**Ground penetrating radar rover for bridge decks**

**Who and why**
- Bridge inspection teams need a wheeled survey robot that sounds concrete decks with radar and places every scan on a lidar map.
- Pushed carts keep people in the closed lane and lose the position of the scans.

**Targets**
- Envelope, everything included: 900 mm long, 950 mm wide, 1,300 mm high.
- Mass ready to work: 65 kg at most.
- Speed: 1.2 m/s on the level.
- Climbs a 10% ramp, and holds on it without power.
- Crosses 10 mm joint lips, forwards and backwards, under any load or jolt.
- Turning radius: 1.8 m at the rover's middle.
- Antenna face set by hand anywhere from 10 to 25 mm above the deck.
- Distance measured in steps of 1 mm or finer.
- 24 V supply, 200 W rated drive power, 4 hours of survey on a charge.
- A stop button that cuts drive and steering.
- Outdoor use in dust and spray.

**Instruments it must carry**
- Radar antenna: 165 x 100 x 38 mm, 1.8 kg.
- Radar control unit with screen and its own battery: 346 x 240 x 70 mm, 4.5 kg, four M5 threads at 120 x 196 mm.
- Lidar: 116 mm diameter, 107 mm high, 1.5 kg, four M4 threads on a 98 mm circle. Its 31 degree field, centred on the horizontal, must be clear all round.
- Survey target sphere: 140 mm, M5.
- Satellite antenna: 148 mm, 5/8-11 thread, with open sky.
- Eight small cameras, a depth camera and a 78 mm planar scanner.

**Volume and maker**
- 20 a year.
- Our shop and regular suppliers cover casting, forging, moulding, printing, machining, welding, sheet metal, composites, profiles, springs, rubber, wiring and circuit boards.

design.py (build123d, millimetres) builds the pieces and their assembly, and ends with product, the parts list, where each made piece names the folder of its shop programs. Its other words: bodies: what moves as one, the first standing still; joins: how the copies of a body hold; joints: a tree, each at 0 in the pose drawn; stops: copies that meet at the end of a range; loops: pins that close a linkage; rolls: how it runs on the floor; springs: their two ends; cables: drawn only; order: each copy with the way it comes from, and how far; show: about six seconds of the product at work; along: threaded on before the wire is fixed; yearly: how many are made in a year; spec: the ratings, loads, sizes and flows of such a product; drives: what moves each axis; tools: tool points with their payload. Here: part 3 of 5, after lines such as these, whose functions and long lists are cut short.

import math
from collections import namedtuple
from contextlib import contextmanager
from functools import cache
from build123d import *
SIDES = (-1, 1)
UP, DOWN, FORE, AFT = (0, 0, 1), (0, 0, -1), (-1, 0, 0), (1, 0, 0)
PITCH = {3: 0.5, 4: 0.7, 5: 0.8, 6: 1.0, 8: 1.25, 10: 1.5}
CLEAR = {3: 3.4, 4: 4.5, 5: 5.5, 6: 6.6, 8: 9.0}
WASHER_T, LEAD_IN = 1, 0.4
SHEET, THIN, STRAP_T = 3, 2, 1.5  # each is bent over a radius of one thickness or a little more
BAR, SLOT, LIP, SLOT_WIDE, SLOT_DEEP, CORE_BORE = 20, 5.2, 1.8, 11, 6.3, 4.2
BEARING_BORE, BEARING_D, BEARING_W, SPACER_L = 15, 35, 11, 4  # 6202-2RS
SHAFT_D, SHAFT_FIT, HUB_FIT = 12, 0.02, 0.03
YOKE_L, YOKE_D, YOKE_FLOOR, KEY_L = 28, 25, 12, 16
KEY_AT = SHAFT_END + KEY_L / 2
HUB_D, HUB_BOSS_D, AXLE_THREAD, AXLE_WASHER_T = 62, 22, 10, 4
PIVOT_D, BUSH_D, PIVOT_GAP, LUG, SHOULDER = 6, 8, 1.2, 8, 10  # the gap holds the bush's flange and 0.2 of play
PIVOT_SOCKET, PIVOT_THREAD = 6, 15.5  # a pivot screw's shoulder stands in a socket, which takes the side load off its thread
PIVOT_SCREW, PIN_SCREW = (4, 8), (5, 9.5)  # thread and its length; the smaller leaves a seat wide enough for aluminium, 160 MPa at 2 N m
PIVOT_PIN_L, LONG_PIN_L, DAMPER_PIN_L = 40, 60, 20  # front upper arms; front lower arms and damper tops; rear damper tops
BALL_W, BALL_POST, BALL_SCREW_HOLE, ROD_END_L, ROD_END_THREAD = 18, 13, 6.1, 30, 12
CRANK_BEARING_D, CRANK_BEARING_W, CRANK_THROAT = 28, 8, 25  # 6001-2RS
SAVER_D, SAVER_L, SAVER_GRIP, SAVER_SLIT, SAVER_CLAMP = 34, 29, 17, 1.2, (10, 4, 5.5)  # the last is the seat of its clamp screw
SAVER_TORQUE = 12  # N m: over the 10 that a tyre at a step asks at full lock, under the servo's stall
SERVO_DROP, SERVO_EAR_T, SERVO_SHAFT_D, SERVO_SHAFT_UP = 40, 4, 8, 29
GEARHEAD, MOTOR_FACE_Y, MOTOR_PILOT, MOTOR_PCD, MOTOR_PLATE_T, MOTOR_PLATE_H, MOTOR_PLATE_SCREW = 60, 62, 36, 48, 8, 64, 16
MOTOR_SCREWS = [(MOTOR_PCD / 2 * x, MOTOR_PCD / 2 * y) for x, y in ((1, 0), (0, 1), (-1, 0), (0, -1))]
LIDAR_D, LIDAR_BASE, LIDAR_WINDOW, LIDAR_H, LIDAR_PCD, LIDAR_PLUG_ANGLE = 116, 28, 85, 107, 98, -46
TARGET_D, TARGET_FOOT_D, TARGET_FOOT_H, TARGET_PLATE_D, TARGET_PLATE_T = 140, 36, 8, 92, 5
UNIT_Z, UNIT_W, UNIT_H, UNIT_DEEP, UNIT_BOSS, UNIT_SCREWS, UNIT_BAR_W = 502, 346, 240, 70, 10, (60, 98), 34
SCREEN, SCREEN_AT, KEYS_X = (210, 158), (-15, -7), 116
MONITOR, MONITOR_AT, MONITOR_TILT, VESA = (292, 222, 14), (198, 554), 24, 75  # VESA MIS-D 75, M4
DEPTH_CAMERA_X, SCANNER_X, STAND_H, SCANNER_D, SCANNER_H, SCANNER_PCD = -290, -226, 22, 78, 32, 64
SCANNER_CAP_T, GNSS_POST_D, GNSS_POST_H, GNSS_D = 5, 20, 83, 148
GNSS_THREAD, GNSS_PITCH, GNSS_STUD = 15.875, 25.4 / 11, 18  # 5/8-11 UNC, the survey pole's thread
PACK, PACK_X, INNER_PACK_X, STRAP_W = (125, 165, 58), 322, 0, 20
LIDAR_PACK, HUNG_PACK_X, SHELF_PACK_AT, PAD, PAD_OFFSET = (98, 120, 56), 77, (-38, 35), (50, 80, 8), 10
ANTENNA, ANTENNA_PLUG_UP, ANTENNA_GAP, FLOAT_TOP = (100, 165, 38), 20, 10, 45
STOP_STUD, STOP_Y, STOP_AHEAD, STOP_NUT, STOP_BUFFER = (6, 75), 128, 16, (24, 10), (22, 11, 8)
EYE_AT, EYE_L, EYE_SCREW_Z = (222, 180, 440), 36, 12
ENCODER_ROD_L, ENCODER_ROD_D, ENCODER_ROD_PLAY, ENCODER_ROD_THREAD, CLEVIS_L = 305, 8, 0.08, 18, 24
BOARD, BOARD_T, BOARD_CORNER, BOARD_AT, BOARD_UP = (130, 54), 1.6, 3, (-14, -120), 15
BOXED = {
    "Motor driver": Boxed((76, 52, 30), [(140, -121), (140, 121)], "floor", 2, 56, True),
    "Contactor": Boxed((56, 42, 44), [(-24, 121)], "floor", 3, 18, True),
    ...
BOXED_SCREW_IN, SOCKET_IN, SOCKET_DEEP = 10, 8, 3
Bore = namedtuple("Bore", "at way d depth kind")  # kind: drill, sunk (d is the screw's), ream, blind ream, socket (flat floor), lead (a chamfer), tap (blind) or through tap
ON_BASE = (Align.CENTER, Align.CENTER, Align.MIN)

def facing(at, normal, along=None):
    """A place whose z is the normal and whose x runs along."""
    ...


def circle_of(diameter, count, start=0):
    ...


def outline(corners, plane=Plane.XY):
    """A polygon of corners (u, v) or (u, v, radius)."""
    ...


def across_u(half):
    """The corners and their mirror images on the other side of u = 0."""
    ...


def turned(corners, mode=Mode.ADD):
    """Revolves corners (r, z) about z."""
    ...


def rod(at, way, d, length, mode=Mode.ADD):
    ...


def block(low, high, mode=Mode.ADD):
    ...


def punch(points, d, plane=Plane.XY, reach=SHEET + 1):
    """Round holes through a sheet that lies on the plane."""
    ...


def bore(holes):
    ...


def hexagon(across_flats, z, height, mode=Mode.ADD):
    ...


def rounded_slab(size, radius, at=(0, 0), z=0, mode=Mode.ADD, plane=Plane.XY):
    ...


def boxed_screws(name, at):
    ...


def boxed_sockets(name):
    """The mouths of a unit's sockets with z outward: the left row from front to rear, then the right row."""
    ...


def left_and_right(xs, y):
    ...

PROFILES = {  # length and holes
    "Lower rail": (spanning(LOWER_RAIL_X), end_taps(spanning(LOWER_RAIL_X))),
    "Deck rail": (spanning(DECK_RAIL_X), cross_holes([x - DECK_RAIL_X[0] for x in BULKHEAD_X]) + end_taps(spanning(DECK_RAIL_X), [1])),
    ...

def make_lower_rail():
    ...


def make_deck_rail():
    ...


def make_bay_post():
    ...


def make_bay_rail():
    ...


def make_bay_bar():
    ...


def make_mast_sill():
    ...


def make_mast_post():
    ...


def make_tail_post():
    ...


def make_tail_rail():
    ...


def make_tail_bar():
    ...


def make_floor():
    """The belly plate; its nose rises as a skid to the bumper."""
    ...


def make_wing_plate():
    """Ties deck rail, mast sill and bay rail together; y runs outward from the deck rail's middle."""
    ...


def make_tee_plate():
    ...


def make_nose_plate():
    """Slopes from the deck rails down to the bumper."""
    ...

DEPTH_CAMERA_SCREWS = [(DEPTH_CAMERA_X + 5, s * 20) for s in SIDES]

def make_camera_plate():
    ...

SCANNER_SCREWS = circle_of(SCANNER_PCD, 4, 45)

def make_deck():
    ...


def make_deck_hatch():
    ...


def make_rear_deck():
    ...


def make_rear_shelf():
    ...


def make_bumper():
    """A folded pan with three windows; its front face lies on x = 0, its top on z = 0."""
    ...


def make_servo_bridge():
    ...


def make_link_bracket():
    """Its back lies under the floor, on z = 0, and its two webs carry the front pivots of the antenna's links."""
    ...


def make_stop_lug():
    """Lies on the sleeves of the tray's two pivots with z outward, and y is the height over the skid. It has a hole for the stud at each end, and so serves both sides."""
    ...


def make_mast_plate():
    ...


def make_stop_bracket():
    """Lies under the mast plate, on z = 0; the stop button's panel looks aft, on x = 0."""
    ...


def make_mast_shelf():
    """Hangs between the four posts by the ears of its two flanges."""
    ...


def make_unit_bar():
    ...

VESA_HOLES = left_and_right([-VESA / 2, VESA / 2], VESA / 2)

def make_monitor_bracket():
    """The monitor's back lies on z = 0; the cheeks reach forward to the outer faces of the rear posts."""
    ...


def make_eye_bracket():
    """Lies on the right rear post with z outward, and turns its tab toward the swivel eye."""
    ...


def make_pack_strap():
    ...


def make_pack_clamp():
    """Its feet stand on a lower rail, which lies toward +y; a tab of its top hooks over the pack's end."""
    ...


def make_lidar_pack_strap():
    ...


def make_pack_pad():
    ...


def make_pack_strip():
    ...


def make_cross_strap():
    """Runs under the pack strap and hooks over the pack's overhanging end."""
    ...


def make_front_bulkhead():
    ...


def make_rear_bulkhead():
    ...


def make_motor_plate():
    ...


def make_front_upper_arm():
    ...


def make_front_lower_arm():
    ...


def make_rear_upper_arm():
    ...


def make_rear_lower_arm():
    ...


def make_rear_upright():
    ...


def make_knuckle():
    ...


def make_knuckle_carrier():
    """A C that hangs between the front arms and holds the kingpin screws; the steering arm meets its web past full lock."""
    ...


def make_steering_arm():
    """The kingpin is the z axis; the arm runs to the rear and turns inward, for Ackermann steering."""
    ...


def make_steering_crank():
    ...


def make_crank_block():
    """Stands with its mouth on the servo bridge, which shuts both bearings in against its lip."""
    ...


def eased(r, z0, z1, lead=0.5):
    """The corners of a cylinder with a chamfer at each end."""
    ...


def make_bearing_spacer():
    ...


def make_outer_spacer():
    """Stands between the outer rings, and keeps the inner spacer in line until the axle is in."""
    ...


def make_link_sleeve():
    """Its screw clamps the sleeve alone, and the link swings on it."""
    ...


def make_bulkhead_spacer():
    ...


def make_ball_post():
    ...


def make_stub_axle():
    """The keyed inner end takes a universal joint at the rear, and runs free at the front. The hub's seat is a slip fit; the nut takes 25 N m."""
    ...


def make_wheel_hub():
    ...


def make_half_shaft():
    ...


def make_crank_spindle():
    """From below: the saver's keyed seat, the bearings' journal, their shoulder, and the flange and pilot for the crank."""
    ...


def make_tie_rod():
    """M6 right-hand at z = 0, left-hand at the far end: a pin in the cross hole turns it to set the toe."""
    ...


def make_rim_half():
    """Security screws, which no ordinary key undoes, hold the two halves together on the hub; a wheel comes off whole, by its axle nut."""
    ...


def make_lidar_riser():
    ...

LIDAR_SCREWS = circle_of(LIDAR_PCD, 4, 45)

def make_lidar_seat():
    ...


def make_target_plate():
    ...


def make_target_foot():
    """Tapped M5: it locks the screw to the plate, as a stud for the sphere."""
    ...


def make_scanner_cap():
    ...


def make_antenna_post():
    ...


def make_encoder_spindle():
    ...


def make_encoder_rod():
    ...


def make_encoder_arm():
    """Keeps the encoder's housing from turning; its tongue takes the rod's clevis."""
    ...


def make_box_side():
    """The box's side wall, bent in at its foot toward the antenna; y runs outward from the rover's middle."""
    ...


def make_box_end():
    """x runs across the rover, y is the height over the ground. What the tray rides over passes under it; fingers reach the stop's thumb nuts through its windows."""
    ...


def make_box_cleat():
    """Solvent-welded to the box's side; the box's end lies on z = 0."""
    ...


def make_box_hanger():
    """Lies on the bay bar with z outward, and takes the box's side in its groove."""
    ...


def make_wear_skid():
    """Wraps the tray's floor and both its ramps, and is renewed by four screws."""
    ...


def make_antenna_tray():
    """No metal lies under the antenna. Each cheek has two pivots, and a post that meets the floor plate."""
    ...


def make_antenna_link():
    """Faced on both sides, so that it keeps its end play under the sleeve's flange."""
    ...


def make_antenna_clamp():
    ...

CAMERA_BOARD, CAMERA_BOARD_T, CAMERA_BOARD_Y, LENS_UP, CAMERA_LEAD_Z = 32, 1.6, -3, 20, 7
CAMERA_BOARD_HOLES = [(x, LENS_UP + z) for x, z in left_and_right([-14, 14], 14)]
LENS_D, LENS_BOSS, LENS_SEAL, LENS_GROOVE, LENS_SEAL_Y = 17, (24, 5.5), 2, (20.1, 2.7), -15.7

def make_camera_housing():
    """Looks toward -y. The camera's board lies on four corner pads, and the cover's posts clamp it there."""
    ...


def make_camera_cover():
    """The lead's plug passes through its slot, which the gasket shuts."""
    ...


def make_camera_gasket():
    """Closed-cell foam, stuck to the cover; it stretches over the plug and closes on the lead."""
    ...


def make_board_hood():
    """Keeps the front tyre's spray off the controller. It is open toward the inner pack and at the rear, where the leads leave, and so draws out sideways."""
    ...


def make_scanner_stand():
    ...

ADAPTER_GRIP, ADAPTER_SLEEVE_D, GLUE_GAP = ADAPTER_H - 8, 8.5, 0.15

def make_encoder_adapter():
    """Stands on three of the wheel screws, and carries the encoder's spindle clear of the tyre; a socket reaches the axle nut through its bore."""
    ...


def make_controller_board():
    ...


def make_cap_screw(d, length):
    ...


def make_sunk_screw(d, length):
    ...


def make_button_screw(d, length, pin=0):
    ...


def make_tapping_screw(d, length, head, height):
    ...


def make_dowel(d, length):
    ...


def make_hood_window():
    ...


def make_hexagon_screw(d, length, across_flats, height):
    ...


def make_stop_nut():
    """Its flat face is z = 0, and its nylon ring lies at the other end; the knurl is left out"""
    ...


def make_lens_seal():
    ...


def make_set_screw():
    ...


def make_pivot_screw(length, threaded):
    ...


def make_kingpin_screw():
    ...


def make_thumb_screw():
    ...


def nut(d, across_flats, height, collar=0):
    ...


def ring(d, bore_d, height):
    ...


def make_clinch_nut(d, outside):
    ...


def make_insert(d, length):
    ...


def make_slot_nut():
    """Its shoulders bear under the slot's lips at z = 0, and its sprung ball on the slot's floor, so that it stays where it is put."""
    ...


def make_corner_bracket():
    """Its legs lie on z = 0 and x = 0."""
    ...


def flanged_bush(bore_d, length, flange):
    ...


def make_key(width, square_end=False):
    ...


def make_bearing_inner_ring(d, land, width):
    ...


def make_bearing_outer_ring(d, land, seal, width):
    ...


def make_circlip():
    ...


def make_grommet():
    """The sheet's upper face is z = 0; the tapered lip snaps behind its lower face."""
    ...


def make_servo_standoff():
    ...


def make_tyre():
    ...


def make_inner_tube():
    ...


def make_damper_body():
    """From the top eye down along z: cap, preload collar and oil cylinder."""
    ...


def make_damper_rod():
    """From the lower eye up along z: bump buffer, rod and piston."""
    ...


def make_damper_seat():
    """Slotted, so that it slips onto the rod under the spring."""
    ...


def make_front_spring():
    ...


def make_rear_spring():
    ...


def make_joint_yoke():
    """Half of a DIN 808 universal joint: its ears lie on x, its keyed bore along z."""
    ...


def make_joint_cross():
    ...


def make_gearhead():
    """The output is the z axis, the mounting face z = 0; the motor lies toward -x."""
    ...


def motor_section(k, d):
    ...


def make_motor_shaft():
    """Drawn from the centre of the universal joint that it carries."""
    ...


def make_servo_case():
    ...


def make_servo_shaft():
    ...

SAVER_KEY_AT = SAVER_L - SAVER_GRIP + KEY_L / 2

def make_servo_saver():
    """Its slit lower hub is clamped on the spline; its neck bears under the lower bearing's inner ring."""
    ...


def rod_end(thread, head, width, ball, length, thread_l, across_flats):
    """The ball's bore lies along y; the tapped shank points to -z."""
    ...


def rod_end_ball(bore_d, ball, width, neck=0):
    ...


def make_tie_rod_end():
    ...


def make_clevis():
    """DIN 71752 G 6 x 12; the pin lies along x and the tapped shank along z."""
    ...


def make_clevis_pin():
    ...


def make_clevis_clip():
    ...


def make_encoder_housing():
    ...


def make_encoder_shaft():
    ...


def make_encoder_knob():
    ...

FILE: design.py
# ---------------------------------------------------------------- bought: radar, sensors and electrics

def unit_shell(shrink, edge):
    """The control unit's outline; its front looks toward -y and its middle is the origin."""
    with BuildPart() as shell:
        rounded_slab((UNIT_W - 2 * shrink, UNIT_H - 2 * shrink, UNIT_DEEP - 2 * shrink), 38 - shrink, z=shrink - UNIT_DEEP / 2, plane=Plane.XZ)
        fillet(shell.edges().group_by(Axis.Y)[0] + shell.edges().group_by(Axis.Y)[-1], edge)
    return shell.part


GUARD_ZONE = [(127, UNIT_H), (127, 103, 3), (153, 103, 22), (153, 80), (UNIT_W, 80), (UNIT_W, UNIT_H)]
GRIP_ZONE = [(157, -77), (UNIT_W, -77), (UNIT_W, 77), (157, 77)]
UNIT_FACE, UNIT_CROWN = UNIT_DEEP / 2 - 3, UNIT_H / 2 - 3

UNIT_RECESS, UNIT_TOP_SCREWS = (76, 11), [(-37, 22), (73, 22)]  # between its two feet; screw heads behind the sockets
UNIT_BOSSES = left_and_right([-UNIT_SCREWS[0], UNIT_SCREWS[0]], UNIT_SCREWS[1])


def make_unit_case():
    with BuildPart() as case:
        add(unit_shell(3, 5))
        for s in SIDES:
            extrude(outline([(s * u, v) for u, v in GRIP_ZONE], Plane.XZ), amount=UNIT_DEEP, both=True, mode=Mode.SUBTRACT)
            for t in SIDES:
                extrude(outline([(s * c[0], t * c[1], *c[2:]) for c in GUARD_ZONE], Plane.XZ), amount=UNIT_DEEP, both=True, mode=Mode.SUBTRACT)
        recess = across_u([(UNIT_RECESS[0] + 12, -UNIT_H / 2), (UNIT_RECESS[0], UNIT_RECESS[1] - UNIT_H / 2, 4)])
        extrude(outline(recess, Plane.XZ), amount=UNIT_DEEP, both=True, mode=Mode.SUBTRACT)
        for x, y in UNIT_TOP_SCREWS:
            rod((x, y, UNIT_CROWN), UP, 8, 2.5)
        for x, z in UNIT_BOSSES:
            rod((x, UNIT_FACE, z), (0, 1, 0), 16, UNIT_BOSS + 3)
            rod((x, UNIT_DEEP / 2 + UNIT_BOSS, z), (0, -1, 0), 5, 11, Mode.SUBTRACT)
    return case.part


def make_unit_guard():
    with BuildPart() as guard:
        add(unit_shell(0, 9))
        extrude(outline(GUARD_ZONE, Plane.XZ), amount=UNIT_DEEP, both=True, mode=Mode.INTERSECT)
        for s in SIDES:
            block((157, s * (UNIT_DEEP / 2 - 4), 86), (UNIT_W, s * UNIT_DEEP, 92), Mode.SUBTRACT)  # strap slots
    return guard.part


def make_unit_grip():
    with BuildPart() as grip:
        add(unit_shell(2, 8))
        extrude(outline(GRIP_ZONE, Plane.XZ), amount=UNIT_DEEP, both=True, mode=Mode.INTERSECT)
    return grip.part


def make_unit_panel():
    """Lies on the case with z toward the user: the screen's window, soft keys, cursor pad and function keys."""
    left, low = SCREEN_AT[0] - SCREEN[0] / 2, SCREEN_AT[1] - SCREEN[1] / 2
    with BuildPart() as panel:
        extrude(outline(across_u([(148, -102, 22), (148, 99, 20), (120, 99, 2), (114, 108, 2)])), amount=3)
        rounded_slab((SCREEN[0] + 2, SCREEN[1] + 2, 3), 2.5, SCREEN_AT, mode=Mode.SUBTRACT)
        for k in range(6):
            rounded_slab((24, 11, 1), 2, (left + 40 + 26 * k, low - 9), 3)
        for y in (-22, -42, -56, -80):
            rounded_slab((19, 8, 1), 2, (KEYS_X, y), 3)
        rounded_slab((19, 8, 1), 2, (left + 16, 86), 3)
        rod((left, 86, 3), UP, 4, 1)
        rod((KEYS_X, 6, 3), UP, 42, 0.6)
        for x, y in [(0, 0)] + circle_of(29, 4):
            rod((KEYS_X + x, 6 + y, 3.6), UP, 10, 1)
    return panel.part


def make_unit_screen():
    with BuildPart() as screen:
        rounded_slab((*SCREEN, 1), 1.5)
    return screen.part


def make_unit_knob():
    with BuildPart() as knob:
        turned([(0, 0), (20, 0), (20, 9), (18.5, 11), (16.5, 11), (16, 10), (0, 10)])
        with PolarLocations(21.5, 14):
            Cylinder(2.5, 30, mode=Mode.SUBTRACT)
    return knob.part


def make_port_flap():
    with BuildPart() as flap:
        rounded_slab((62, 30, 5), 4)
        for s in SIDES:
            rounded_slab((25, 20, 5), 3, (s * 14, 0), 5)
            rounded_slab((16, 4, 4), 1, (s * 14, -11), 5)  # finger tabs
            rounded_slab((18, 4, 8), 1, (s * 14, 11), 5)  # hinges
    return flap.part


def socket(nut_flats, thread, height):
    with BuildPart() as shell:
        turned([(0, 0), (thread / 2, 0), (thread / 2, height), (thread / 2 - 1.5, height), (thread / 2 - 1.5, 6), (0, 6)])
        hexagon(nut_flats, 0, 3)
    return shell.part


def coupling(d, thread, height):
    with BuildPart() as collar:
        turned([(thread / 2, 0), *eased(d / 2, 0, height, 1), (0, height), (0, height - 4), (thread / 2, height - 4)])
    return collar.part


def make_socket_cap():
    """Grooved for the fingers, with the stud of its tether on top."""
    with BuildPart() as cap:
        add(coupling(22, 14, 17))
        for z in (5, 11):
            turned([(10, z), (11, z), (11, z + 1.5), (10, z + 1.5)], Mode.SUBTRACT)
        turned([(0, 17), (2, 17), (2, 19), (3.5, 19), (3.5, 21, 1), (0, 21)])
    return cap.part


def plug_boot(d, height, neck, ribs):
    """A moulded plug body with its thumb pad and ribbed bend relief."""
    with BuildPart() as boot:
        steps = [p for k in range(ribs) for p in ((neck / 2 - k * 0.3, height + 3 + 7 * k), (neck / 2 - k * 0.3, height + 8 + 7 * k), (neck / 2 - 2.5, height + 8 + 7 * k), (neck / 2 - 2.5, height + 10 + 7 * k))]
        turned([(0, 0), (d / 2, 0), (d / 2, height * 0.7), (d / 2 - 2, height), *steps[:-1], (0, steps[-2][1])])
        rod((0, 0, 0.4 * height), (0, -1, 0), d / 2, d / 2 + 0.5)
    return boot.part


def make_radar_antenna():
    with BuildPart() as antenna:
        rounded_slab(ANTENNA, 6)
        fillet(antenna.edges().group_by(Axis.Z)[-1], 2)
        rounded_slab((36, 30, ANTENNA_PLUG_UP + 10), 5, (0, -2), ANTENNA[2])
        rod((0, 13, ANTENNA[2] + ANTENNA_PLUG_UP), (0, 1, 0), 18, 30)  # the control cable's plug
    return antenna.part


def make_lidar_base():
    with BuildPart() as base:
        turned([(0, 0), *eased(LIDAR_D / 2, 0, LIDAR_BASE, 1), (10.05, LIDAR_BASE), (10.05, 10), (0, 10)])
        with Locations(Rot(0, 0, LIDAR_PLUG_ANGLE)):
            block((LIDAR_D / 2 - 5, -9, 3), (LIDAR_D / 2 + 5, 9, 19))
            rod((LIDAR_D / 2 + 5, 0, 11), AFT, 11, 10)
        with BuildSketch(Plane.XZ.offset(LIDAR_D / 2 - 1)) as breather:
            with Locations((0, 21)):
                RegularPolygon(4.5, 6)
        extrude(breather.sketch, amount=4)
        bore([Bore((x, y, 0), UP, 4, 9, "drill") for x, y in LIDAR_SCREWS])
    return base.part


def make_lidar_cap():
    height = LIDAR_H - LIDAR_WINDOW
    with BuildPart() as cap:
        turned([(0, 0), *eased(LIDAR_D / 2, 0, height, 1), (0, height)])
        with Locations((0, 0, height)):
            with PolarLocations(LIDAR_D / 2 - 4, 60):
                Box(12, 2.6, 18, mode=Mode.SUBTRACT)  # cooling ribs
    return cap.part


def make_lidar_rotor():
    with BuildPart() as rotor:
        turned([(0, 10.1), (10, 10.1), (10, LIDAR_BASE + 1), (48, LIDAR_BASE + 1), (48, LIDAR_BASE + 5), (0, LIDAR_BASE + 5)])
        block((-36, -30, LIDAR_BASE + 5), (22, 30, LIDAR_WINDOW - 4))
        for s in SIDES:
            rod((22, s * 15, (LIDAR_BASE + LIDAR_WINDOW) / 2), AFT, 27, 18)  # sending and receiving lenses
    return rotor.part


def make_target_sphere():
    with BuildPart() as ball:
        with Locations((0, 0, TARGET_D / 2 - 1.5)):
            Sphere(TARGET_D / 2)
            Sphere(TARGET_D / 2 - 2.5, mode=Mode.SUBTRACT)
        rod((0, 0, 0), UP, 20, 16)
        block((-30, -30, -5), (30, 30, 0), Mode.SUBTRACT)
        rod((0, 0, 0), UP, 5, 14, Mode.SUBTRACT)
    return ball.part


def make_camera_board():
    half, back = CAMERA_BOARD / 2, CAMERA_BOARD_Y + CAMERA_BOARD_T
    with BuildPart() as module:
        block((-half, CAMERA_BOARD_Y, LENS_UP - half), (half, back, LENS_UP + half))
        punch(CAMERA_BOARD_HOLES, 2.4, Plane.XZ)
        block((-7.5, CAMERA_BOARD_Y - 7.5, LENS_UP - 7.5), (7.5, CAMERA_BOARD_Y, LENS_UP + 7.5))
        block((-5, back, CAMERA_LEAD_Z - 2), (5, CAMERA_BOARD_Y + 6, CAMERA_LEAD_Z + 2))  # the lead's socket
        rod((0, CAMERA_BOARD_Y - 7.5, LENS_UP), (0, 1, 0), 12, 7, Mode.SUBTRACT)
    return module.part


def make_lens_barrel():
    with BuildPart() as lens:
        turned([(5.2, -5), (6, -5), (6, 2), (LENS_D / 2 - 0.6, 2), (LENS_D / 2, 3.2), (LENS_D / 2, 13), (7.5, 13), (7, 12), (7, 8), (6, 8), (5.2, 3)])
    return lens.part


def make_lens_glass():
    with BuildPart() as glass:
        turned([(0, 8), (7, 8), (7, 11.8), (3, 12.8, 10), (0, 12.8)])
    return glass.part


def make_depth_camera():
    with BuildPart() as camera:
        rounded_slab((40, 165, 26), 9, z=7)
        fillet(camera.edges().group_by(Axis.Z)[-1], 3)
        rounded_slab((24, 70, 7), 4, (DEPTH_CAMERA_SCREWS[0][0] - DEPTH_CAMERA_X, 0))
        for y in (-38, 12, 38):
            rod((-20, y, 20), AFT, 12, 1.5, Mode.SUBTRACT)
        bore([Bore((x - DEPTH_CAMERA_X, y, 0), UP, 4, 7, "drill") for x, y in DEPTH_CAMERA_SCREWS])
    return camera.part


def make_planar_scanner():
    with BuildPart() as scanner:
        r = SCANNER_D / 2
        turned([(0, 0), (r - 1, 0), (r, 1), (r, 12), (r - 1, 12), (r - 1, SCANNER_H - 5), (r, SCANNER_H - 5), (r, SCANNER_H), (0, SCANNER_H)])
        bore([Bore((x, y, z), way, 3, 8, "drill") for x, y in SCANNER_SCREWS for z, way in ((0, UP), (SCANNER_H, DOWN))])
    return scanner.part


GNSS_RIM = 28


def make_gnss_base():
    with BuildPart() as base:
        turned([(GNSS_THREAD / 2, 0), (15, 0), (17, 12), (42, 15), (GNSS_D / 2 - 1, GNSS_RIM - 3), (GNSS_D / 2 - 1, GNSS_RIM), (0, GNSS_RIM), (0, GNSS_STUD + 2), (GNSS_THREAD / 2, GNSS_STUD + 2)])
        rod((-42, 0, 0), UP, 11, 18)  # TNC socket
    return base.part


def make_gnss_radome():
    with BuildPart() as dome:
        turned([(0, 0), (GNSS_D / 2, 0), (GNSS_D / 2, 7, 5), (30, 19, 90), (0, 19)])
    return dome.part


def make_monitor():
    with BuildPart() as monitor:
        rounded_slab(MONITOR, 5)
        rounded_slab((MONITOR[0] - 16, MONITOR[1] - 28, -1), 1, (0, 5), MONITOR[2], Mode.SUBTRACT)
        bore([Bore((x, y, 0), UP, 4, 7, "drill") for x, y in VESA_HOLES])
    return monitor.part


def pack(size):
    with BuildPart() as case:
        Box(*size, align=ON_BASE)
        fillet(case.edges(), 3)
    return case.part


def boxed(name):
    """A boxed unit with ribs on its lid."""
    length, width, height = BOXED[name].size
    with BuildPart() as box:
        rounded_slab(BOXED[name].size, 3)
        with Locations((0, 0, height)):
            with GridLocations(6, 0, int((length - 16) / 6), 1):
                Box(3, width - 10 - 2 * SOCKET_IN * BOXED[name].on_lid, 4, mode=Mode.SUBTRACT)
        with Locations(*boxed_sockets(name)):
            Box(10, 8, 2 * SOCKET_DEEP, mode=Mode.SUBTRACT)
        bore([Bore((x, y, 0), UP, 4, 7, "drill") for x, y in boxed_screws(name, (0, 0))])
    return box.part


def panel_body(collar, collar_h, behind):
    """The fixed part of a 22 mm panel switch; the panel's front is z = 0."""
    with BuildPart() as body:
        turned([(0, -behind), (10, -behind), (10, -14), (11, -14), (11, 0), (collar / 2, 0), (collar / 2, collar_h), (0, collar_h)])
    return body.part


def make_stop_head():
    with BuildPart() as head:
        turned([(0, 11), (11, 11), (11, 20), (20, 22, 1), (20, 31, 3), (0, 34)])
    return head.part


def make_switch_knob():
    with BuildPart() as knob:
        rod((0, 0, 6), UP, 26, 6)
        rounded_slab((30, 8, 12), 3, z=12)
    return knob.part


def make_contact_block():
    with BuildPart() as contacts:
        rounded_slab((30, 38, -30), 2, z=-16)
        rod((0, 0, -16), DOWN, 20, 6, Mode.SUBTRACT)
    return contacts.part


def make_charging_socket():
    """The panel's back lies on the flange, at z = 0."""
    with BuildPart() as shell:
        turned([(0, -7.5), (8, -7.5), (8, -2.5), (9.5, -2.5), (9.5, 0), (8, 0), (8, 11.5), (6.6, 11.5), (6.6, 8), (0, 8)])
        punch([(s * 3.8, 0) for s in SIDES], 2, Plane.XY.offset(8), 6)
    return shell.part


PACK_PLUG, PACK_PLUG_X = (22, 20, 12), -20


def make_pack_socket():
    """Lies on a deck rail with z outward and its plug toward +y, held by the screw in its ear."""
    with BuildPart() as holder:
        rounded_slab((18 - PACK_PLUG_X, BAR, SHEET), 2, (PACK_PLUG_X / 2 - 1, 0))
        rounded_slab((PACK_PLUG[0], BAR, PACK_PLUG[2] + SHEET), 1, (PACK_PLUG_X, 0))
        punch([(0, 0)], CLEAR[5])
    return holder.part


def make_pack_plug():
    with BuildPart() as plug:
        rounded_slab(PACK_PLUG, 1, (PACK_PLUG_X, (BAR + PACK_PLUG[1]) / 2), SHEET)
    return plug.part


P_CLIP_D = 5  # diameter of the cable, pipe or hose that it holds
P_CLIP_W = 12  # width of the steel band
P_CLIP_T = 0.8  # thickness of the band
P_CLIP_LINER = 1.5  # thickness of the rubber under the band
P_CLIP_BEND = 1.5  # inner radius of the upper leg's bend
P_CLIP_HOLE = 5.3  # screw hole
P_CLIP_HX = 11.5  # from the bundle's axis to the screw
P_CLIP_END = 17.5  # from the bundle's axis to the legs' end
P_CLIP_RUN = 3.62  # straight rubber on the lower leg
P_CLIP_ARC = 272  # how far the rubber goes round the loop
P_CLIP_WIDE = 14.4  # width over the rubber


def make_p_clip_band():
    r, b = P_CLIP_D / 2 + P_CLIP_LINER + P_CLIP_T / 2, P_CLIP_BEND + P_CLIP_T / 2  # to the middle of the band: the loop, the upper leg's bend
    zl, zu = r + P_CLIP_T / 2, 1.5 * P_CLIP_T + 0.2
    fall = math.asin((zl - zu - b) / (r + b))
    xb = (r + b) * math.cos(fall)
    deg = math.degrees(fall)
    with BuildPart() as band:
        with BuildLine(Plane.XZ) as path:
            Line((P_CLIP_END, P_CLIP_T / 2), (0, P_CLIP_T / 2))
            CenterArc((0, zl), r, -90, -270 - deg)
            CenterArc((xb, zu + b), b, 180 - deg, 90 + deg)
            Line((xb, zu), (P_CLIP_END, zu))
        with BuildSketch(Plane(origin=(P_CLIP_END, 0, P_CLIP_T / 2), x_dir=(0, 1, 0), z_dir=(-1, 0, 0))):
            Rectangle(P_CLIP_W, P_CLIP_T)
        sweep(path=path.line)
        with Locations((P_CLIP_HX, 0)):
            Cylinder(P_CLIP_HOLE / 2, 10, mode=Mode.SUBTRACT)
        fillet(band.edges().filter_by(Axis.Z).group_by(Axis.X)[-1], 0.4 * P_CLIP_W)  # the legs' rounded ends
    return band.part


def make_p_clip_liner():
    r = P_CLIP_D / 2 + P_CLIP_LINER  # the band's inside
    zl = r + P_CLIP_T
    with BuildPart() as liner:
        with BuildSketch(Plane.YZ) as channel:  # a channel that grips the band's edges
            with Locations((0, (P_CLIP_T + P_CLIP_LINER - 0.8) / 2)):
                Rectangle(P_CLIP_WIDE, P_CLIP_T + P_CLIP_LINER + 0.8)
            with Locations((0, P_CLIP_T / 2)):
                Rectangle(P_CLIP_W + 0.1, P_CLIP_T + 0.1, mode=Mode.SUBTRACT)
            with Locations((0, -0.5)):
                Rectangle(P_CLIP_W - 4, 1.2, mode=Mode.SUBTRACT)
        extrude(amount=P_CLIP_RUN)
        revolve(channel.sketch, axis=Axis((0, 0, zl), (0, 1, 0)), revolution_arc=P_CLIP_ARC)
        split(bisect_by=Plane.XY)  # the screw presses the lips flat on the face below
    return liner.part


def make_pack_monitor():
    """A lit voltage monitor with its XT60 socket, flat on a post with z outward."""
    with BuildPart() as module:
        extrude(outline([(-11, -24), (11, -24), (11, -4), (18, 14), (18, 20), (-11, 20)]), amount=SHEET)
        block((-10, 6, SHEET), (10, 19, 9))
        block((-9, -24, SHEET), (9, -8, 10))
        punch([(0, 0)], CLEAR[5])
    return module.part


def make_power_plug(boot):
    with BuildPart() as plug:
        if boot:
            rounded_slab((22, 20, 11), 3, (0, -48))
        else:
            block((-8, -38, 1), (8, -24, 9))
    return plug.part


# ---------------------------------------------------------------- list of pieces

SHAPES, PIECES = {}, {}


def made(name, shape, material, finish, **more):
    SHAPES[name] = shape
    PIECES[name] = {"folder": name.lower().replace(" ", "_"), "material": material, "finish": finish, **more}


def bought(name, shape, sold_as, finish=None, material=None, grams=None, threads=None, **more):
    SHAPES[name] = shape
    facts = {"bought": sold_as, "finish": finish, "material": material, "grams": grams, "threads": threads, **more}
    PIECES[name] = {key: value for key, value in facts.items() if value is not None}


def thread(d, start, end, male=False, pitch=None, **more):
    return {"male": male, "d": d, "pitch": pitch or PITCH[d], "from": list(start), "to": list(end), **more}


def tapped(d, points, z, depth):
    return [thread(d, (x, y, z), (x, y, z + depth)) for x, y in points]


EXTRUDED, BENDING, MACHINING, STAINLESS = "aluminium 6063-T6", "aluminium 5052-H32", "aluminium 6061-T6", "stainless steel 303"
SILVER, BLACK, WHITE, DARK, BLUE = "aluminium", "black paint", "#ecebe6 plastic", "#17181b plastic", "#2f6fd0 plastic"

made("Lower rail", make_lower_rail, EXTRUDED, SILVER)
made("Deck rail", make_deck_rail, EXTRUDED, SILVER)
made("Bay post", make_bay_post, EXTRUDED, SILVER)
made("Bay rail", make_bay_rail, EXTRUDED, SILVER)
made("Bay bar", make_bay_bar, EXTRUDED, SILVER)
made("Mast sill", make_mast_sill, EXTRUDED, SILVER)
made("Mast post", make_mast_post, EXTRUDED, SILVER)
made("Tail post", make_tail_post, EXTRUDED, SILVER)
made("Tail rail", make_tail_rail, EXTRUDED, SILVER)
made("Tail bar", make_tail_bar, EXTRUDED, SILVER)
made("Floor", make_floor, BENDING, SILVER)
made("Wing plate", make_wing_plate, BENDING, SILVER)
made("Tee plate", make_tee_plate, BENDING, SILVER)
made("Nose plate", make_nose_plate, BENDING, "#dddcd6 paint")
made("Camera plate", make_camera_plate, BENDING, SILVER)
made("Deck", make_deck, BENDING, SILVER)
made("Deck hatch", make_deck_hatch, BENDING, SILVER)
made("Rear deck", make_rear_deck, BENDING, SILVER)
made("Rear shelf", make_rear_shelf, BENDING, SILVER)
made("Bumper", make_bumper, BENDING, "#dddcd6 paint")
made("Servo bridge", make_servo_bridge, BENDING, BLACK)
made("Link bracket", make_link_bracket, BENDING, SILVER)
made("Stop lug", make_stop_lug, BENDING, SILVER)
made("Stop bracket", make_stop_bracket, BENDING, "#f2c000 paint")
made("Mast plate", make_mast_plate, BENDING, SILVER)
made("Mast shelf", make_mast_shelf, BENDING, SILVER)
made("Unit bar", make_unit_bar, BENDING, SILVER)
made("Monitor bracket", make_monitor_bracket, BENDING, BLACK)
made("Eye bracket", make_eye_bracket, BENDING, SILVER)
made("Pack strap", make_pack_strap, BENDING, BLACK)
made("Cross strap", make_cross_strap, BENDING, BLACK)
made("Pack clamp", make_pack_clamp, BENDING, BLACK)
made("Lidar pack strap", make_lidar_pack_strap, BENDING, BLACK)
made("Pack pad", make_pack_pad, "foam", "black rubber")
made("Pack strip", make_pack_strip, "foam", "black rubber")
made("Front bulkhead", make_front_bulkhead, MACHINING, SILVER)
made("Rear bulkhead", make_rear_bulkhead, MACHINING, SILVER)
made("Motor plate", make_motor_plate, MACHINING, SILVER)
made("Front upper arm", make_front_upper_arm, MACHINING, SILVER)
made("Front lower arm", make_front_lower_arm, MACHINING, SILVER)
made("Rear upper arm", make_rear_upper_arm, MACHINING, SILVER)
made("Rear lower arm", make_rear_lower_arm, MACHINING, SILVER)
made("Rear upright", make_rear_upright, MACHINING, SILVER)
made("Knuckle", make_knuckle, MACHINING, SILVER)
made("Knuckle carrier", make_knuckle_carrier, MACHINING, SILVER)
made("Steering arm", make_steering_arm, MACHINING, SILVER)
made("Steering crank", make_steering_crank, MACHINING, SILVER)
made("Crank block", make_crank_block, MACHINING, SILVER)
made("Crank spindle", make_crank_spindle, "steel C45", "zinc steel")
made("Bearing spacer", make_bearing_spacer, STAINLESS, "stainless steel")
made("Outer spacer", make_outer_spacer, MACHINING, SILVER)
made("Link sleeve", make_link_sleeve, STAINLESS, "stainless steel")
made("Bulkhead spacer", make_bulkhead_spacer, MACHINING, SILVER)
made("Ball post", make_ball_post, STAINLESS, "stainless steel")
made("Stub axle", make_stub_axle, "steel C45", "zinc steel")
made("Wheel hub", make_wheel_hub, "steel C45", "zinc steel")
made("Half shaft", make_half_shaft, "steel C45", "zinc steel")
made("Tie rod", make_tie_rod, STAINLESS, "stainless steel")
made("Rim half", make_rim_half, BENDING, "#b9bab8 paint")
made("Front spring", make_front_spring, "spring steel", "zinc steel")
made("Rear spring", make_rear_spring, "spring steel", "zinc steel")
made("Lidar riser", make_lidar_riser, MACHINING, SILVER)
made("Lidar seat", make_lidar_seat, MACHINING, BLACK)
made("Target plate", make_target_plate, MACHINING, BLACK)
made("Target foot", make_target_foot, MACHINING, SILVER)
made("Scanner cap", make_scanner_cap, MACHINING, BLACK)
made("Antenna post", make_antenna_post, MACHINING, SILVER)
made("Encoder spindle", make_encoder_spindle, MACHINING, SILVER)
made("Encoder rod", make_encoder_rod, MACHINING, "black anodised aluminium")
made("Encoder arm", make_encoder_arm, MACHINING, BLACK)
made("Box side", make_box_side, "ABS", WHITE)
made("Box end", make_box_end, "ABS", WHITE)
made("Box cleat", make_box_cleat, "ABS", WHITE)
made("Antenna clamp", make_antenna_clamp, "ABS", WHITE)
made("Box hanger", make_box_hanger, "PA12", WHITE)
made("Antenna tray", make_antenna_tray, "PA12", WHITE)
made("Wear skid", make_wear_skid, "acetal (POM)", WHITE)
made("Antenna link", make_antenna_link, "acetal (POM)", WHITE)
made("Camera housing", make_camera_housing, "PA12", DARK)
made("Camera cover", make_camera_cover, "PA12", DARK)
made("Camera gasket", make_camera_gasket, "foam", "black rubber")
made("Board hood", make_board_hood, "PA12", DARK)
made("Scanner stand", make_scanner_stand, "PA12", DARK)
made("Encoder adapter", make_encoder_adapter, "PA12", "#ece2cc plastic")
made("Controller board", make_controller_board, "FR4", "green")

CAP_SCREWS = {3: (6, 10, 30, 35), 4: (8, 12, 20, 45), 5: (6, 8, 10, 12, 16, 20, 25, 30, 35, 50, 55), 6: (35, 40, 65), 8: (16,)}
UNDER_LOCK_NUTS = [(6, 35)]


def screw_name(d, length):
    """Every screw is locked against shaking, by a lock nut or a patch; a liquid lock would crack the ABS cases."""
    return f"Screw M{d}x{length}" + ", nylon patch" * ((d, length) not in UNDER_LOCK_NUTS)


for size, lengths in CAP_SCREWS.items():
    for long in lengths:
        bought(screw_name(size, long), lambda d=size, length=long: make_cap_screw(d, length), f"ISO4762 M{size}x{long}", "stainless steel")
bought("Sunk screw M4x20, nylon patch", lambda: make_sunk_screw(4, 20), "ISO10642 M4x20", "stainless steel")
bought("Sunk screw M5x12, nylon patch", lambda: make_sunk_screw(5, 12), "ISO10642 M5x12", "stainless steel")
bought("Sunk screw M5x25, nylon patch", lambda: make_sunk_screw(5, 25), "ISO10642 M5x25", "stainless steel")
for long in (8, 12):
    bought(f"Button screw M4x{long}, nylon patch", lambda length=long: make_button_screw(4, length), f"ISO7380 M4x{long}", "stainless steel")
bought("Stop stud", lambda: make_hexagon_screw(*STOP_STUD, 10, 4), "hexagon screw DIN 933 M6 x 75, A2", "stainless steel", "stainless steel", 16, [thread(6, (0, 0, 0), (0, 0, -STOP_STUD[1]), True)])
bought("Stop nut", make_stop_nut, "self-locking knurled thumb nut M6, 24 x 10, with nylon insert", "nickel", "brass", 26, tapped(STOP_STUD[0], [(0, 0)], 0, STOP_NUT[1]))
bought("Rim screw, nylon patch", lambda: make_button_screw(6, 12, 1.8), "button head security screw M6 x 12, hexagon socket with pin, A2", "stainless steel", "stainless steel", 3.7, [thread(6, (0, 0, 0), (0, 0, -12), True)])
bought("Camera screw", lambda: make_tapping_screw(2.9, 9.5, 5.5, 2.4), "TAPPING 2.9x9.5")
bought("Camera board screw", lambda: make_tapping_screw(2.2, 19, 4.2, 1.83), "TAPPING 2.2x19")
bought("Set screw, nylon patch", make_set_screw, "ISO4026 M4x5")
bought("Pivot screw", lambda: make_pivot_screw(SHOULDER + PIVOT_SOCKET, PIVOT_SCREW), "shoulder screw 6 x 16, M4 x 8, class 12.9, zinc flake, with thread lock, tightened to 2 N m", "zinc steel",
       "alloy steel 42CrMo4", 6.8, [thread(PIVOT_SCREW[0], (0, 0, 0), (0, 0, -PIVOT_SCREW[1]), True)])
for name, long, grams in (("Pivot pin", PIVOT_PIN_L, 12.5), ("Long pivot pin", LONG_PIN_L, 16.9), ("Damper pin", DAMPER_PIN_L, 8.1)):
    bought(name, lambda length=long: make_pivot_screw(length, PIN_SCREW), f"shoulder screw 6 x {long}, M5, ISO 7379, class 12.9, zinc flake", "zinc steel", "alloy steel 42CrMo4", grams,
           [thread(PIN_SCREW[0], (0, 0, 0), (0, 0, -PIN_SCREW[1]), True)])
for size, long in ((4, 10), (4, 40), (6, 40)):
    bought(f"Dowel {size}x{long}", lambda d=size, length=long: make_dowel(d, length), f"ISO2338 {size}x{long}", "stainless steel")
bought("Kingpin screw", make_kingpin_screw, "shoulder screw 8 x 20, M6, ISO 7379, class 12.9, zinc flake, with thread lock, tightened to 5 N m", "zinc steel", "alloy steel 42CrMo4", 15.1, [thread(6, (0, 0, 0), (0, 0, -11), True)])
bought("Thumb screw", make_thumb_screw, "knurled thumb screw DIN 464 M5 x 12", "stainless steel", "stainless steel", 16, [thread(5, (0, 0, 0), (0, 0, -12), True)])
bought("Axle nut", lambda: nut(10, 16, 8.4, 3), "ISO7040 M10")
bought("Axle washer", lambda: ring(25, 10.5, AXLE_WASHER_T), "heavy washer DIN 7349 for M10, 25 x 4", "zinc steel", "steel C45", 12.7)
bought("Lock nut M5", lambda: nut(5, 8, 4.7, 1.5), "ISO7040 M5")
bought("Lock nut M6", lambda: nut(6, 10, 5.2, 1.8), "ISO7040 M6")
bought("Washer M5", lambda: ring(10, 5.3, WASHER_T), "ISO7089 M5")
bought("Shim washer", lambda: ring(12, 6.1, WASHER_T), "shim washer DIN 988 6 x 12 x 1", "zinc steel", "steel C45", 0.65)
bought("Large washer", lambda: ring(15, 5.3, WASHER_T), "large washer ISO7093 M5, 15 x 1, zinc steel", "zinc steel", "mild steel", 1.2)
bought("Jam nut", lambda: nut(6, 10, 3), "ISO4035 M6")
bought("Left hand jam nut", lambda: nut(6, 10, 3), "thin nut DIN 439 M6, left-hand", "zinc steel", "mild steel", 1.4, [thread(6, (0, 0, 0), (0, 0, 3), hand="left")])
bought("Adapter sleeve", lambda: ring(ADAPTER_SLEEVE_D, 6.2, ADAPTER_GRIP), "steel compression limiter for M6, 8.5 x 53", "zinc steel", "mild steel", 11)
bought("Clinch nut M4", lambda: make_clinch_nut(4, 7.9), "CLINCH M4")
bought("Clinch nut M5", lambda: make_clinch_nut(5, 8.7), "CLINCH M5")
bought("Insert M5", lambda: make_insert(5, 8), "INSERT M5x8")
bought("Insert M4", lambda: make_insert(4, 8), "INSERT M4x8")
bought("Slot nut", make_slot_nut, "T-slot nut for profile, slot 5, M5, drop-in with ball, steel", "zinc steel", "mild steel", 2.2, [thread(5, (0, 0, 0.8), (0, 0, -3.7))])
bought("Corner bracket", make_corner_bracket, "cast corner bracket 28 x 28 for profile 20", SILVER, "aluminium A380", 11)
bought("Pivot bush", lambda: flanged_bush(PIVOT_D, 8, 12), "flanged plain bush 6 x 8 x 8, flange 12, plastic", "dark grey plastic", "filled pa6 with solid lubricant", 0.35)
bought("Kingpin bush", lambda: flanged_bush(8, 10, 15), "flanged plain bush 8 x 10 x 10, flange 15, plastic", "dark grey plastic", "filled pa6 with solid lubricant", 0.55)
bought("Shaft key", lambda: make_key(4, True), "parallel key DIN6885 AB 4 x 4 x 16, steel C45", "bright steel", "steel C45", 1.95)
bought("Hub key", lambda: make_key(5), "parallel key DIN6885 A 5 x 5 x 16, steel C45", "bright steel", "steel C45", 2.9)
bought("Bearing inner ring", lambda: make_bearing_inner_ring(BEARING_BORE, 21.4, BEARING_W), "BEARING 6202")
bought("Bearing outer ring", lambda: make_bearing_outer_ring(BEARING_D, 29.2, 21.5, BEARING_W), "BEARING 6202")
bought("Crank bearing inner ring", lambda: make_bearing_inner_ring(SHAFT_D, 17.1, CRANK_BEARING_W), "BEARING 6001")
bought("Crank bearing outer ring", lambda: make_bearing_outer_ring(CRANK_BEARING_D, 23.4, 17.2, CRANK_BEARING_W), "BEARING 6001")

bought("Circlip", make_circlip, "bore circlip DIN 472 35 x 1.5, groove 37 x 1.6", "blackened spring steel", "spring steel", 3.3, flexible=True)
bought("Grommet", make_grommet, "push-in cable grommet, bore 24, for a 30 mm hole in 3 mm sheet, EPDM", "black rubber", "rubber EPDM", 4.5, flexible=True)
bought("Standoff", lambda: nut(3, 5.5, BOARD_UP), "brass board spacer M3 x 15, tapped through", "nickel", "brass", 2.5, tapped(3, [(0, 0)], 0, BOARD_UP))
bought("Servo standoff", make_servo_standoff, "steel hexagon spacer M4 x 40, tapped at both ends", "zinc steel", "mild steel", 11, tapped(4, [(0, 0)], 0, 12) + tapped(4, [(0, 0)], SERVO_DROP, -12))
bought("Stop buffer", lambda: ring(*STOP_BUFFER), "self-adhesive rubber buffer ring 22 x 11 x 8, EPDM, 50 Shore A", "black rubber", "rubber EPDM", 2.7)
bought("Lens seal", make_lens_seal, "ORING 17x2")
bought("Hood window", make_hood_window, "clear polycarbonate disc 30 x 1 with a self-adhesive rim", "clear", "PC", 0.85)

TYRE = "pneumatic tyre 4.10/3.50-4 with block tread and inner tube, 260 x 84, 135 kg"
bought("Tyre", make_tyre, TYRE, "black rubber", "rubber", 850)
bought("Inner tube", make_inner_tube, TYRE, "black rubber", "butyl rubber", 190, flexible=True)
DAMPER = "oil damper for a coil spring, 150 between eyes, 18 stroke, with threaded preload collar and bump buffer"
bought("Damper body", make_damper_body, DAMPER, SILVER, "aluminium", 42)
bought("Damper rod", make_damper_rod, DAMPER, "chrome", "stainless steel", 24)
bought("Damper seat", make_damper_seat, DAMPER, SILVER, "aluminium", 4)
UNIVERSAL = "universal joint DIN 808, 25 x 56, bores 12 with keyway, 45 N m"
bought("Joint yoke", make_joint_yoke, UNIVERSAL, "blackened steel", "steel", 58, [thread(4, (0, YOKE_D / 2, KEY_AT), (0, SHAFT_D / 2 + 1.8, KEY_AT))])
bought("Joint cross", make_joint_cross, UNIVERSAL, "steel", "steel", 12)
GEARMOTOR = "right-angle DC gear motor 60 mm, 24 V 100 W, 30:1, 8 N m at 100 rpm, suppressed, with 0.5 N m spring brake and Hall encoder"
bought("Gearhead", make_gearhead, GEARMOTOR, SILVER, "steel and aluminium", 1150, tapped(5, MOTOR_SCREWS, 0, -10))
bought("Drive motor", lambda: motor_section(2, GEARHEAD), GEARMOTOR, BLACK, "steel", 1050)
bought("Motor brake", lambda: motor_section(3, 56), GEARMOTOR, "zinc steel", "steel", 260)
bought("Motor encoder", lambda: motor_section(4, 46), GEARMOTOR, DARK, "pa6", 25)
bought("Motor shaft", make_motor_shaft, GEARMOTOR, "steel", "steel C45", 40)
SERVO = "geared steering servo 65 x 30, 12 V, 14.7 N m stall, with potentiometer and 8 mm steel spline of 18 teeth"
bought("Servo case", make_servo_case, SERVO, DARK, "aluminium and pa6", 165)
bought("Servo shaft", make_servo_shaft, SERVO, "steel", "steel", 8)
bought("Servo saver", make_servo_saver, f"servo saver coupling 34 x 29 with sprung cam, gives at {SAVER_TORQUE} N m and centres again, clamp hub for an 8 mm spline and bore 12 with keyway",
       "blackened steel", "steel", 130, [thread(4, (0, SAVER_D / 2, SAVER_KEY_AT), (0, SHAFT_D / 2 + 1.8, SAVER_KEY_AT)), thread(4, *[(SAVER_CLAMP[0], y, SAVER_CLAMP[2]) for y in (-SAVER_SLIT / 2, -12)])])
for hand, word in (("right", "Outer"), ("left", "Inner")):
    ROD_END = f"female rod end M6, {hand}-hand, bore 6, with necked ball for 30 degrees of tilt"
    bought(f"{word} rod end", make_tie_rod_end, ROD_END, "zinc steel", "zinc steel", 20, [thread(6, (0, 0, -ROD_END_L), (0, 0, ROD_END_THREAD - ROD_END_L), hand=hand)])
    bought(f"{word} rod end ball", lambda: rod_end_ball(6, 14, BALL_W, 8), ROD_END, "chrome", "bearing steel", 8)
SWIVEL = "rod end with M8 female shank and a ball of bore 8, PTFE lined"
bought("Swivel eye", lambda: rod_end(8, 22, 9, 15.88, EYE_L, 16, 14), SWIVEL, "zinc steel", "zinc steel", 33, tapped(8, [(0, 0)], -EYE_L, 16))
bought("Swivel eye ball", lambda: rod_end_ball(8, 15.88, 12), SWIVEL, "chrome", "bearing steel", 10)
CLEVIS = "clevis DIN 71752 G 6 x 12, M6, with grooved pin"
bought("Clevis", make_clevis, CLEVIS, "zinc steel", "mild steel", 15, tapped(6, [(0, 0)], 12, CLEVIS_L - 12))
bought("Clevis pin", make_clevis_pin, CLEVIS, "zinc steel", "mild steel", 4)
bought("Clevis clip", make_clevis_clip, "DIN6799 5")
ENCODER = "sealed hollow-shaft quadrature encoder, 1000 pulses a turn, 5 V, bore 12"
bought("Encoder housing", make_encoder_housing, ENCODER, SILVER, "aluminium", 110)
bought("Encoder shaft", make_encoder_shaft, ENCODER, "stainless steel", "stainless steel", 45)
bought("Encoder knob", make_encoder_knob, "star knob 35, M8 blind thread", DARK, "pa6", 18, tapped(8, [(0, 0)], 0, 15))

RADAR = "ground penetrating radar control unit with 10.4 inch screen and its own battery"
bought("Radar unit case", make_unit_case, RADAR, "#a9adb0 plastic", "PC-ABS", 3700, [thread(5, (x, UNIT_DEEP / 2 + UNIT_BOSS, z), (x, UNIT_DEEP / 2 + UNIT_BOSS - 11, z)) for x, z in UNIT_BOSSES])
bought("Radar unit guard", make_unit_guard, RADAR, "#27303d plastic", "TPU", 55)
bought("Radar unit grip", make_unit_grip, RADAR, "#1d2c45 plastic", "TPU", 70)
bought("Radar unit panel", make_unit_panel, RADAR, "#1f4478 plastic", "PC-ABS", 110)
bought("Radar unit screen", make_unit_screen, RADAR, "#d6f0f2 plastic", "PC", 220)
bought("Radar unit knob", make_unit_knob, RADAR, "#35527a plastic", "PC-ABS", 16)
bought("Radar unit flap", make_port_flap, RADAR, DARK, "TPU", 14)
bought("Radar socket", lambda: socket(30, 24, 20), RADAR, "nickel", "brass", 25, [thread(24, (0, 0, 3), (0, 0, 20), True, 1.5)])
bought("Signal socket", lambda: socket(19, 14, 17), RADAR, "nickel", "brass", 10, [thread(14, (0, 0, 3), (0, 0, 17), True, 1)])
bought("Marker socket", lambda: socket(19, 14, 17), RADAR, "nickel", "brass", 10)
bought("Socket cap", make_socket_cap, "screw cap M14 x 1 for a round socket", "nickel", "brass", 12, [thread(14, (0, 0, 0), (0, 0, 13), pitch=1)])
RADAR_PLUG, ENCODER_PLUG = "19-pin round plug of the radar control cable", "4-pin round plug of the encoder cable"
bought("Radar plug ring", lambda: coupling(29, 24, 20), RADAR_PLUG, "nickel", "brass", 25, [thread(24, (0, 0, 0), (0, 0, 16), pitch=1.5)])
bought("Radar plug", lambda: plug_boot(29, 56, 19, 5), RADAR_PLUG, "#3d78cc plastic", "TPU", 45)
bought("Encoder plug ring", lambda: coupling(17, 14, 16), ENCODER_PLUG, "nickel", "brass", 8, [thread(14, (0, 0, 0), (0, 0, 12), pitch=1)])
bought("Encoder plug", lambda: plug_boot(17, 36, 12, 4), ENCODER_PLUG, DARK, "TPU", 14)
bought("Radar antenna", make_radar_antenna, "shielded radar antenna 1.6 GHz, 165 x 100 x 38", "#d9541e plastic", "ABS", 1800)

LIDAR = "32-channel spinning lidar, 150 m, 31 degree field, 12 V 12 W, with rotor motor and angle encoder"
bought("Lidar base", make_lidar_base, LIDAR, "#c3c2c0 paint", "aluminium", 620, tapped(4, LIDAR_SCREWS, 0, 9))
bought("Lidar window", lambda: ring(LIDAR_D - 2, LIDAR_D - 7, LIDAR_WINDOW - LIDAR_BASE), LIDAR, "#0b1030 plastic", "PC", 60)
bought("Lidar cap", make_lidar_cap, LIDAR, "#c3c2c0 paint", "aluminium", 300)
bought("Lidar rotor", make_lidar_rotor, LIDAR, BLACK, "aluminium", 520)
bought("Target sphere", make_target_sphere, "survey target sphere 140, matt white, M5", "#dddbd2 plastic", "ASA", 170, tapped(5, [(0, 0)], 0, 14))
bought("Camera board", make_camera_board, "USB camera module 32 x 32, 5 V, with M12 lens holder", "green plastic", "FR4", 9, [thread(12, (0, CAMERA_BOARD_Y - 7.5, LENS_UP), (0, CAMERA_BOARD_Y - 0.5, LENS_UP), pitch=0.5)])
LENS = "M12 x 0.5 wide-angle lens, focused and set with thread lock"
bought("Lens glass", make_lens_glass, LENS, "clear", "glass", 1.5)
bought("Lens barrel", make_lens_barrel, LENS, DARK, "aluminium", 4.5, [thread(12, (0, 0, -5), (0, 0, 2), True, 0.5)])
bought("Depth camera", make_depth_camera, "USB depth camera 165 x 40, 5 V 2.5 W", "#26272a plastic", "ABS", 300, tapped(4, [(x - DEPTH_CAMERA_X, y) for x, y in DEPTH_CAMERA_SCREWS], 0, 7))
bought("Planar scanner", make_planar_scanner, "planar laser scanner 78 x 32, 5 V 2 W", "#101222 plastic", "PC", 200, tapped(3, SCANNER_SCREWS, 0, 8) + tapped(3, SCANNER_SCREWS, SCANNER_H, -8))
GNSS = "satellite survey antenna 148, 5/8-11 mount, TNC"
bought("Satellite antenna base", make_gnss_base, GNSS, "#8d9194 paint", "aluminium", 260, [thread(GNSS_THREAD, (0, 0, 0), (0, 0, GNSS_STUD + 2), pitch=GNSS_PITCH)])
bought("Satellite antenna radome", make_gnss_radome, GNSS, WHITE, "ASA", 140)
bought("Monitor", make_monitor, "14 inch monitor, 12 V 10 W, VESA 75", DARK, "ABS", 900, tapped(4, VESA_HOLES, 0, 7))
bought("Traction battery", lambda: pack(PACK), "lithium battery 24 V 20 Ah with protection board, thermistor and 40 A fuse", BLUE, "PVC", 2500)
bought("Lidar battery", lambda: pack(LIDAR_PACK), "lithium battery 12 V 10 Ah with protection board, thermistor and 5 A fuse", "#1b3470 plastic", "PVC", 850)
for name, sold_as, finish, grams in (
    ("Motor driver", "brushed motor driver 24 V 15 A, PWM and direction, on a heat sink", BLACK, 130),
    ("Contactor", "sealed two-pole DC contactor, 24 V coil 3 W, 2 x 50 A", DARK, 220),
    ("Fuse block", "covered fuse block with 30 A main fuse, branch fuses of 10, 5 and 2 A, and return bar", DARK, 90),
    ("Charge splitter", "potted diode battery isolator, three outputs, with self-resetting 7 A breaker in its input", BLACK, 70),
    ("Supply buffer", "supercapacitor buffer 24 V 10 A, 3 F, with blocking diode and charge limiter", DARK, 260),
    ("Steering converter", "potted DC converter 24 V to 12 V, 8 A", SILVER, 130),
    ("Converter 12 V", "DC converter 24 V to 12 V, 10 A", SILVER, 130),
    ("Converter 19 V", "DC converter 24 V to 19 V, 5 A", SILVER, 130),
    ("Converter 5 V", "DC converter 24 V to 5 V, 5 A", DARK, 45),
    ("Router", "4G router with Ethernet switch, 12 V 6 W", "#22303c paint", 420),
    ("Computer", "embedded computer 110 x 110, 19 V 40 W", "#2a323c paint", 950),
    ("USB hub", "powered USB hub, 12 ports, 5 V", DARK, 110),
    ("Satellite receiver", "satellite receiver with inertial sensor, 5 V 2 W", "#7f8c94 paint", 120),
    ("Lidar interface", "lidar interface box, two diode-coupled 12 V inputs, Ethernet", DARK, 70),
    ("Lidar relay", "sealed two-pole relay module, 12 V coil 0.5 W with diode, 2 x 10 A", DARK, 60),
    ("Lidar charger", "DC-DC lithium charger, 18 to 36 V in, two diode-blocked outputs for 12 V packs, 1.5 A each", SILVER, 210),
    ("Radio receiver", "2.4 GHz remote control receiver, 5 V", DARK, 15),
):
    bought(name, lambda name=name: boxed(name), sold_as, finish, "aluminium" if "paint" in finish or finish == SILVER else "ABS", grams, tapped(4, boxed_screws(name, (0, 0)), 0, 7))
STOP, SWITCH = "latching mushroom emergency stop for a 22 mm hole, 2 NC contacts, 24 V 3 A", "battery changeover switch 22 mm, 1-0-2, 32 A"
PANEL_THREAD = [thread(22, (0, 0, 0), (0, 0, -14), True, 1.5)]
bought("Stop button body", lambda: panel_body(29.5, 11, 22), STOP, DARK, "pa6", 14, PANEL_THREAD)
bought("Stop button head", make_stop_head, STOP, "red plastic", "pa6", 14)
bought("Changeover switch body", lambda: panel_body(32, 6, 22), SWITCH, DARK, "pa6", 16, PANEL_THREAD)
bought("Changeover switch knob", make_switch_knob, SWITCH, "#d8d8d4 plastic", "pa6", 8)
bought("Panel nut", lambda: ring(29, 22, 6), "fixing ring M22 x 1.5", "grey plastic", "pa6", 4, [thread(22, (0, 0, 0), (0, 0, 6), pitch=1.5)])
bought("Stop button contacts", make_contact_block, STOP, "grey plastic", "pa6", 28)
bought("Changeover switch contacts", make_contact_block, SWITCH, "grey plastic", "pa6", 45)
bought("Charging socket", make_charging_socket, "GX16 panel socket with 2 female contacts, 7 A", "nickel", "brass", 12, [thread(16, (0, 0, 0), (0, 0, 11.5), True, 1)])
bought("Charging socket nut", lambda: nut(16, 18, 2), "panel nut M16 x 1, 18 across flats", "nickel", "brass", 1.4, [thread(16, (0, 0, 0), (0, 0, 2), pitch=1)])
bought("Charging cap", lambda: coupling(19, 16, 10), "sealing screw cap M16 x 1 for a GX16 socket", "nickel", "brass", 12, [thread(16, (0, 0, 0), (0, 0, 6), pitch=1)])
PACK_SOCKET = "XT90 plug and socket in a screw-on holder, 40 A"
bought("Pack socket", make_pack_socket, PACK_SOCKET, DARK, "pa6", 14)
bought("Pack plug", make_pack_plug, PACK_SOCKET, DARK, "pa6", 9)
P_CLIP = "P-clip 5 mm, band 12 wide, rubber-lined steel, M5"
bought("P-clip band", make_p_clip_band, P_CLIP, "zinc steel", "zinc steel", 4.2)
bought("P-clip liner", make_p_clip_liner, P_CLIP, "black rubber", "rubber", 0.6, flexible=True)
PACK_MONITOR = "battery voltage monitor with XT60 plug, 12 V"
bought("Pack monitor", make_pack_monitor, PACK_MONITOR, "#4a5cf0 plastic", "PC", 14)
bought("Pack monitor plug", lambda: make_power_plug(False), PACK_MONITOR, "#e8a060 plastic", "pa6", 4)
bought("Pack monitor boot", lambda: make_power_plug(True), PACK_MONITOR, DARK, "TPU", 4)


# ---------------------------------------------------------------- places, in the order of assembly

PLACES = {name: [] for name in PIECES}
BODIES, JOINS, JOINTS, LOOPS, STOPS, SPRINGS, DRIVES, ROLLING = {"frame": []}, [], [], [], [], [], [], []
STEPS = [[]]  # the steps of the rover, then those of each group that is being built aside
SLOTTED = []  # each profile's place and length, and the nuts that slide into it before it is fitted


def numbers(vector):
    return [round(v, 4) for v in vector]


def point(place, *at):
    return (place * Pos(*at)).position if at else place.position


def heading(place, way=UP):
    return point(place, *way) - place.position


def new_copy(piece, place, body):
    PLACES[piece].append(place)
    name = f"{piece}-{len(PLACES[piece])}"
    BODIES.setdefault(body, []).append(name)
    return name


def step(names, way, travel, **more):
    STEPS[-1].append({"put": names, "from": numbers(way), "travel": travel, **more} if STEPS[-1] else {"put": names})


def put(piece, place, way=None, travel=40, body="frame", **more):
    """One copy; it comes along its own z unless a way is given."""
    name = new_copy(piece, place, body)
    step([name], way or heading(place), travel, **more)
    return name


def put_all(piece, places, travel=20, body="frame"):
    """Copies that come along their own z; those that come the same way share a step."""
    names, ways = [new_copy(piece, place, body) for place in places], [tuple(numbers(heading(place))) for place in places]
    for way in dict.fromkeys(ways):
        step([name for name, own in zip(names, ways) if own == way], way, travel)
    return names


def put_unit(parts, way, travel=40):
    """The parts (piece, place, body) of one bought unit."""
    names = [new_copy(piece, place, *(body or ["frame"])) for piece, place, *body in parts]
    step(names, way, travel)
    return names


@contextmanager
def aside(name, way, travel):
    STEPS.append([])
    yield
    group = STEPS.pop()
    STEPS[-1].append({"group": name, "steps": group})
    step(["@" + name], way, travel)


def screws(d, length, seats, over=0, body="frame"):
    return put_all(screw_name(d, length), [seat * Pos(0, 0, over) for seat in seats], length + 2, body)


def seats_on(place, points, z=0, way=UP):
    return [place * facing((x, y, z), way, AFT) for x, y in points]


def put_profile(piece, place, way=None):
    nuts, length = [], PROFILES[piece][0]
    with aside(f"{piece.lower()} {len(PLACES[piece]) + 1} with its nuts", way or heading(place), 40):
        put(piece, place)
        step(nuts, heading(place), length + BAR)
    SLOTTED.append((place, length, nuts))


def slot_nuts(seats):
    """Each seat lies on a profile's face, with x along the slot."""
    for seat in seats:
        for place, length, nuts in SLOTTED:
            x, y, z = point(place.inverse() * seat, 0, 0, -LIP)
            if max(abs(x), abs(y)) < BAR / 2 and 0 < z < length:
                nuts.append(new_copy("Slot nut", seat * Pos(0, 0, -LIP), "frame"))
    return seats
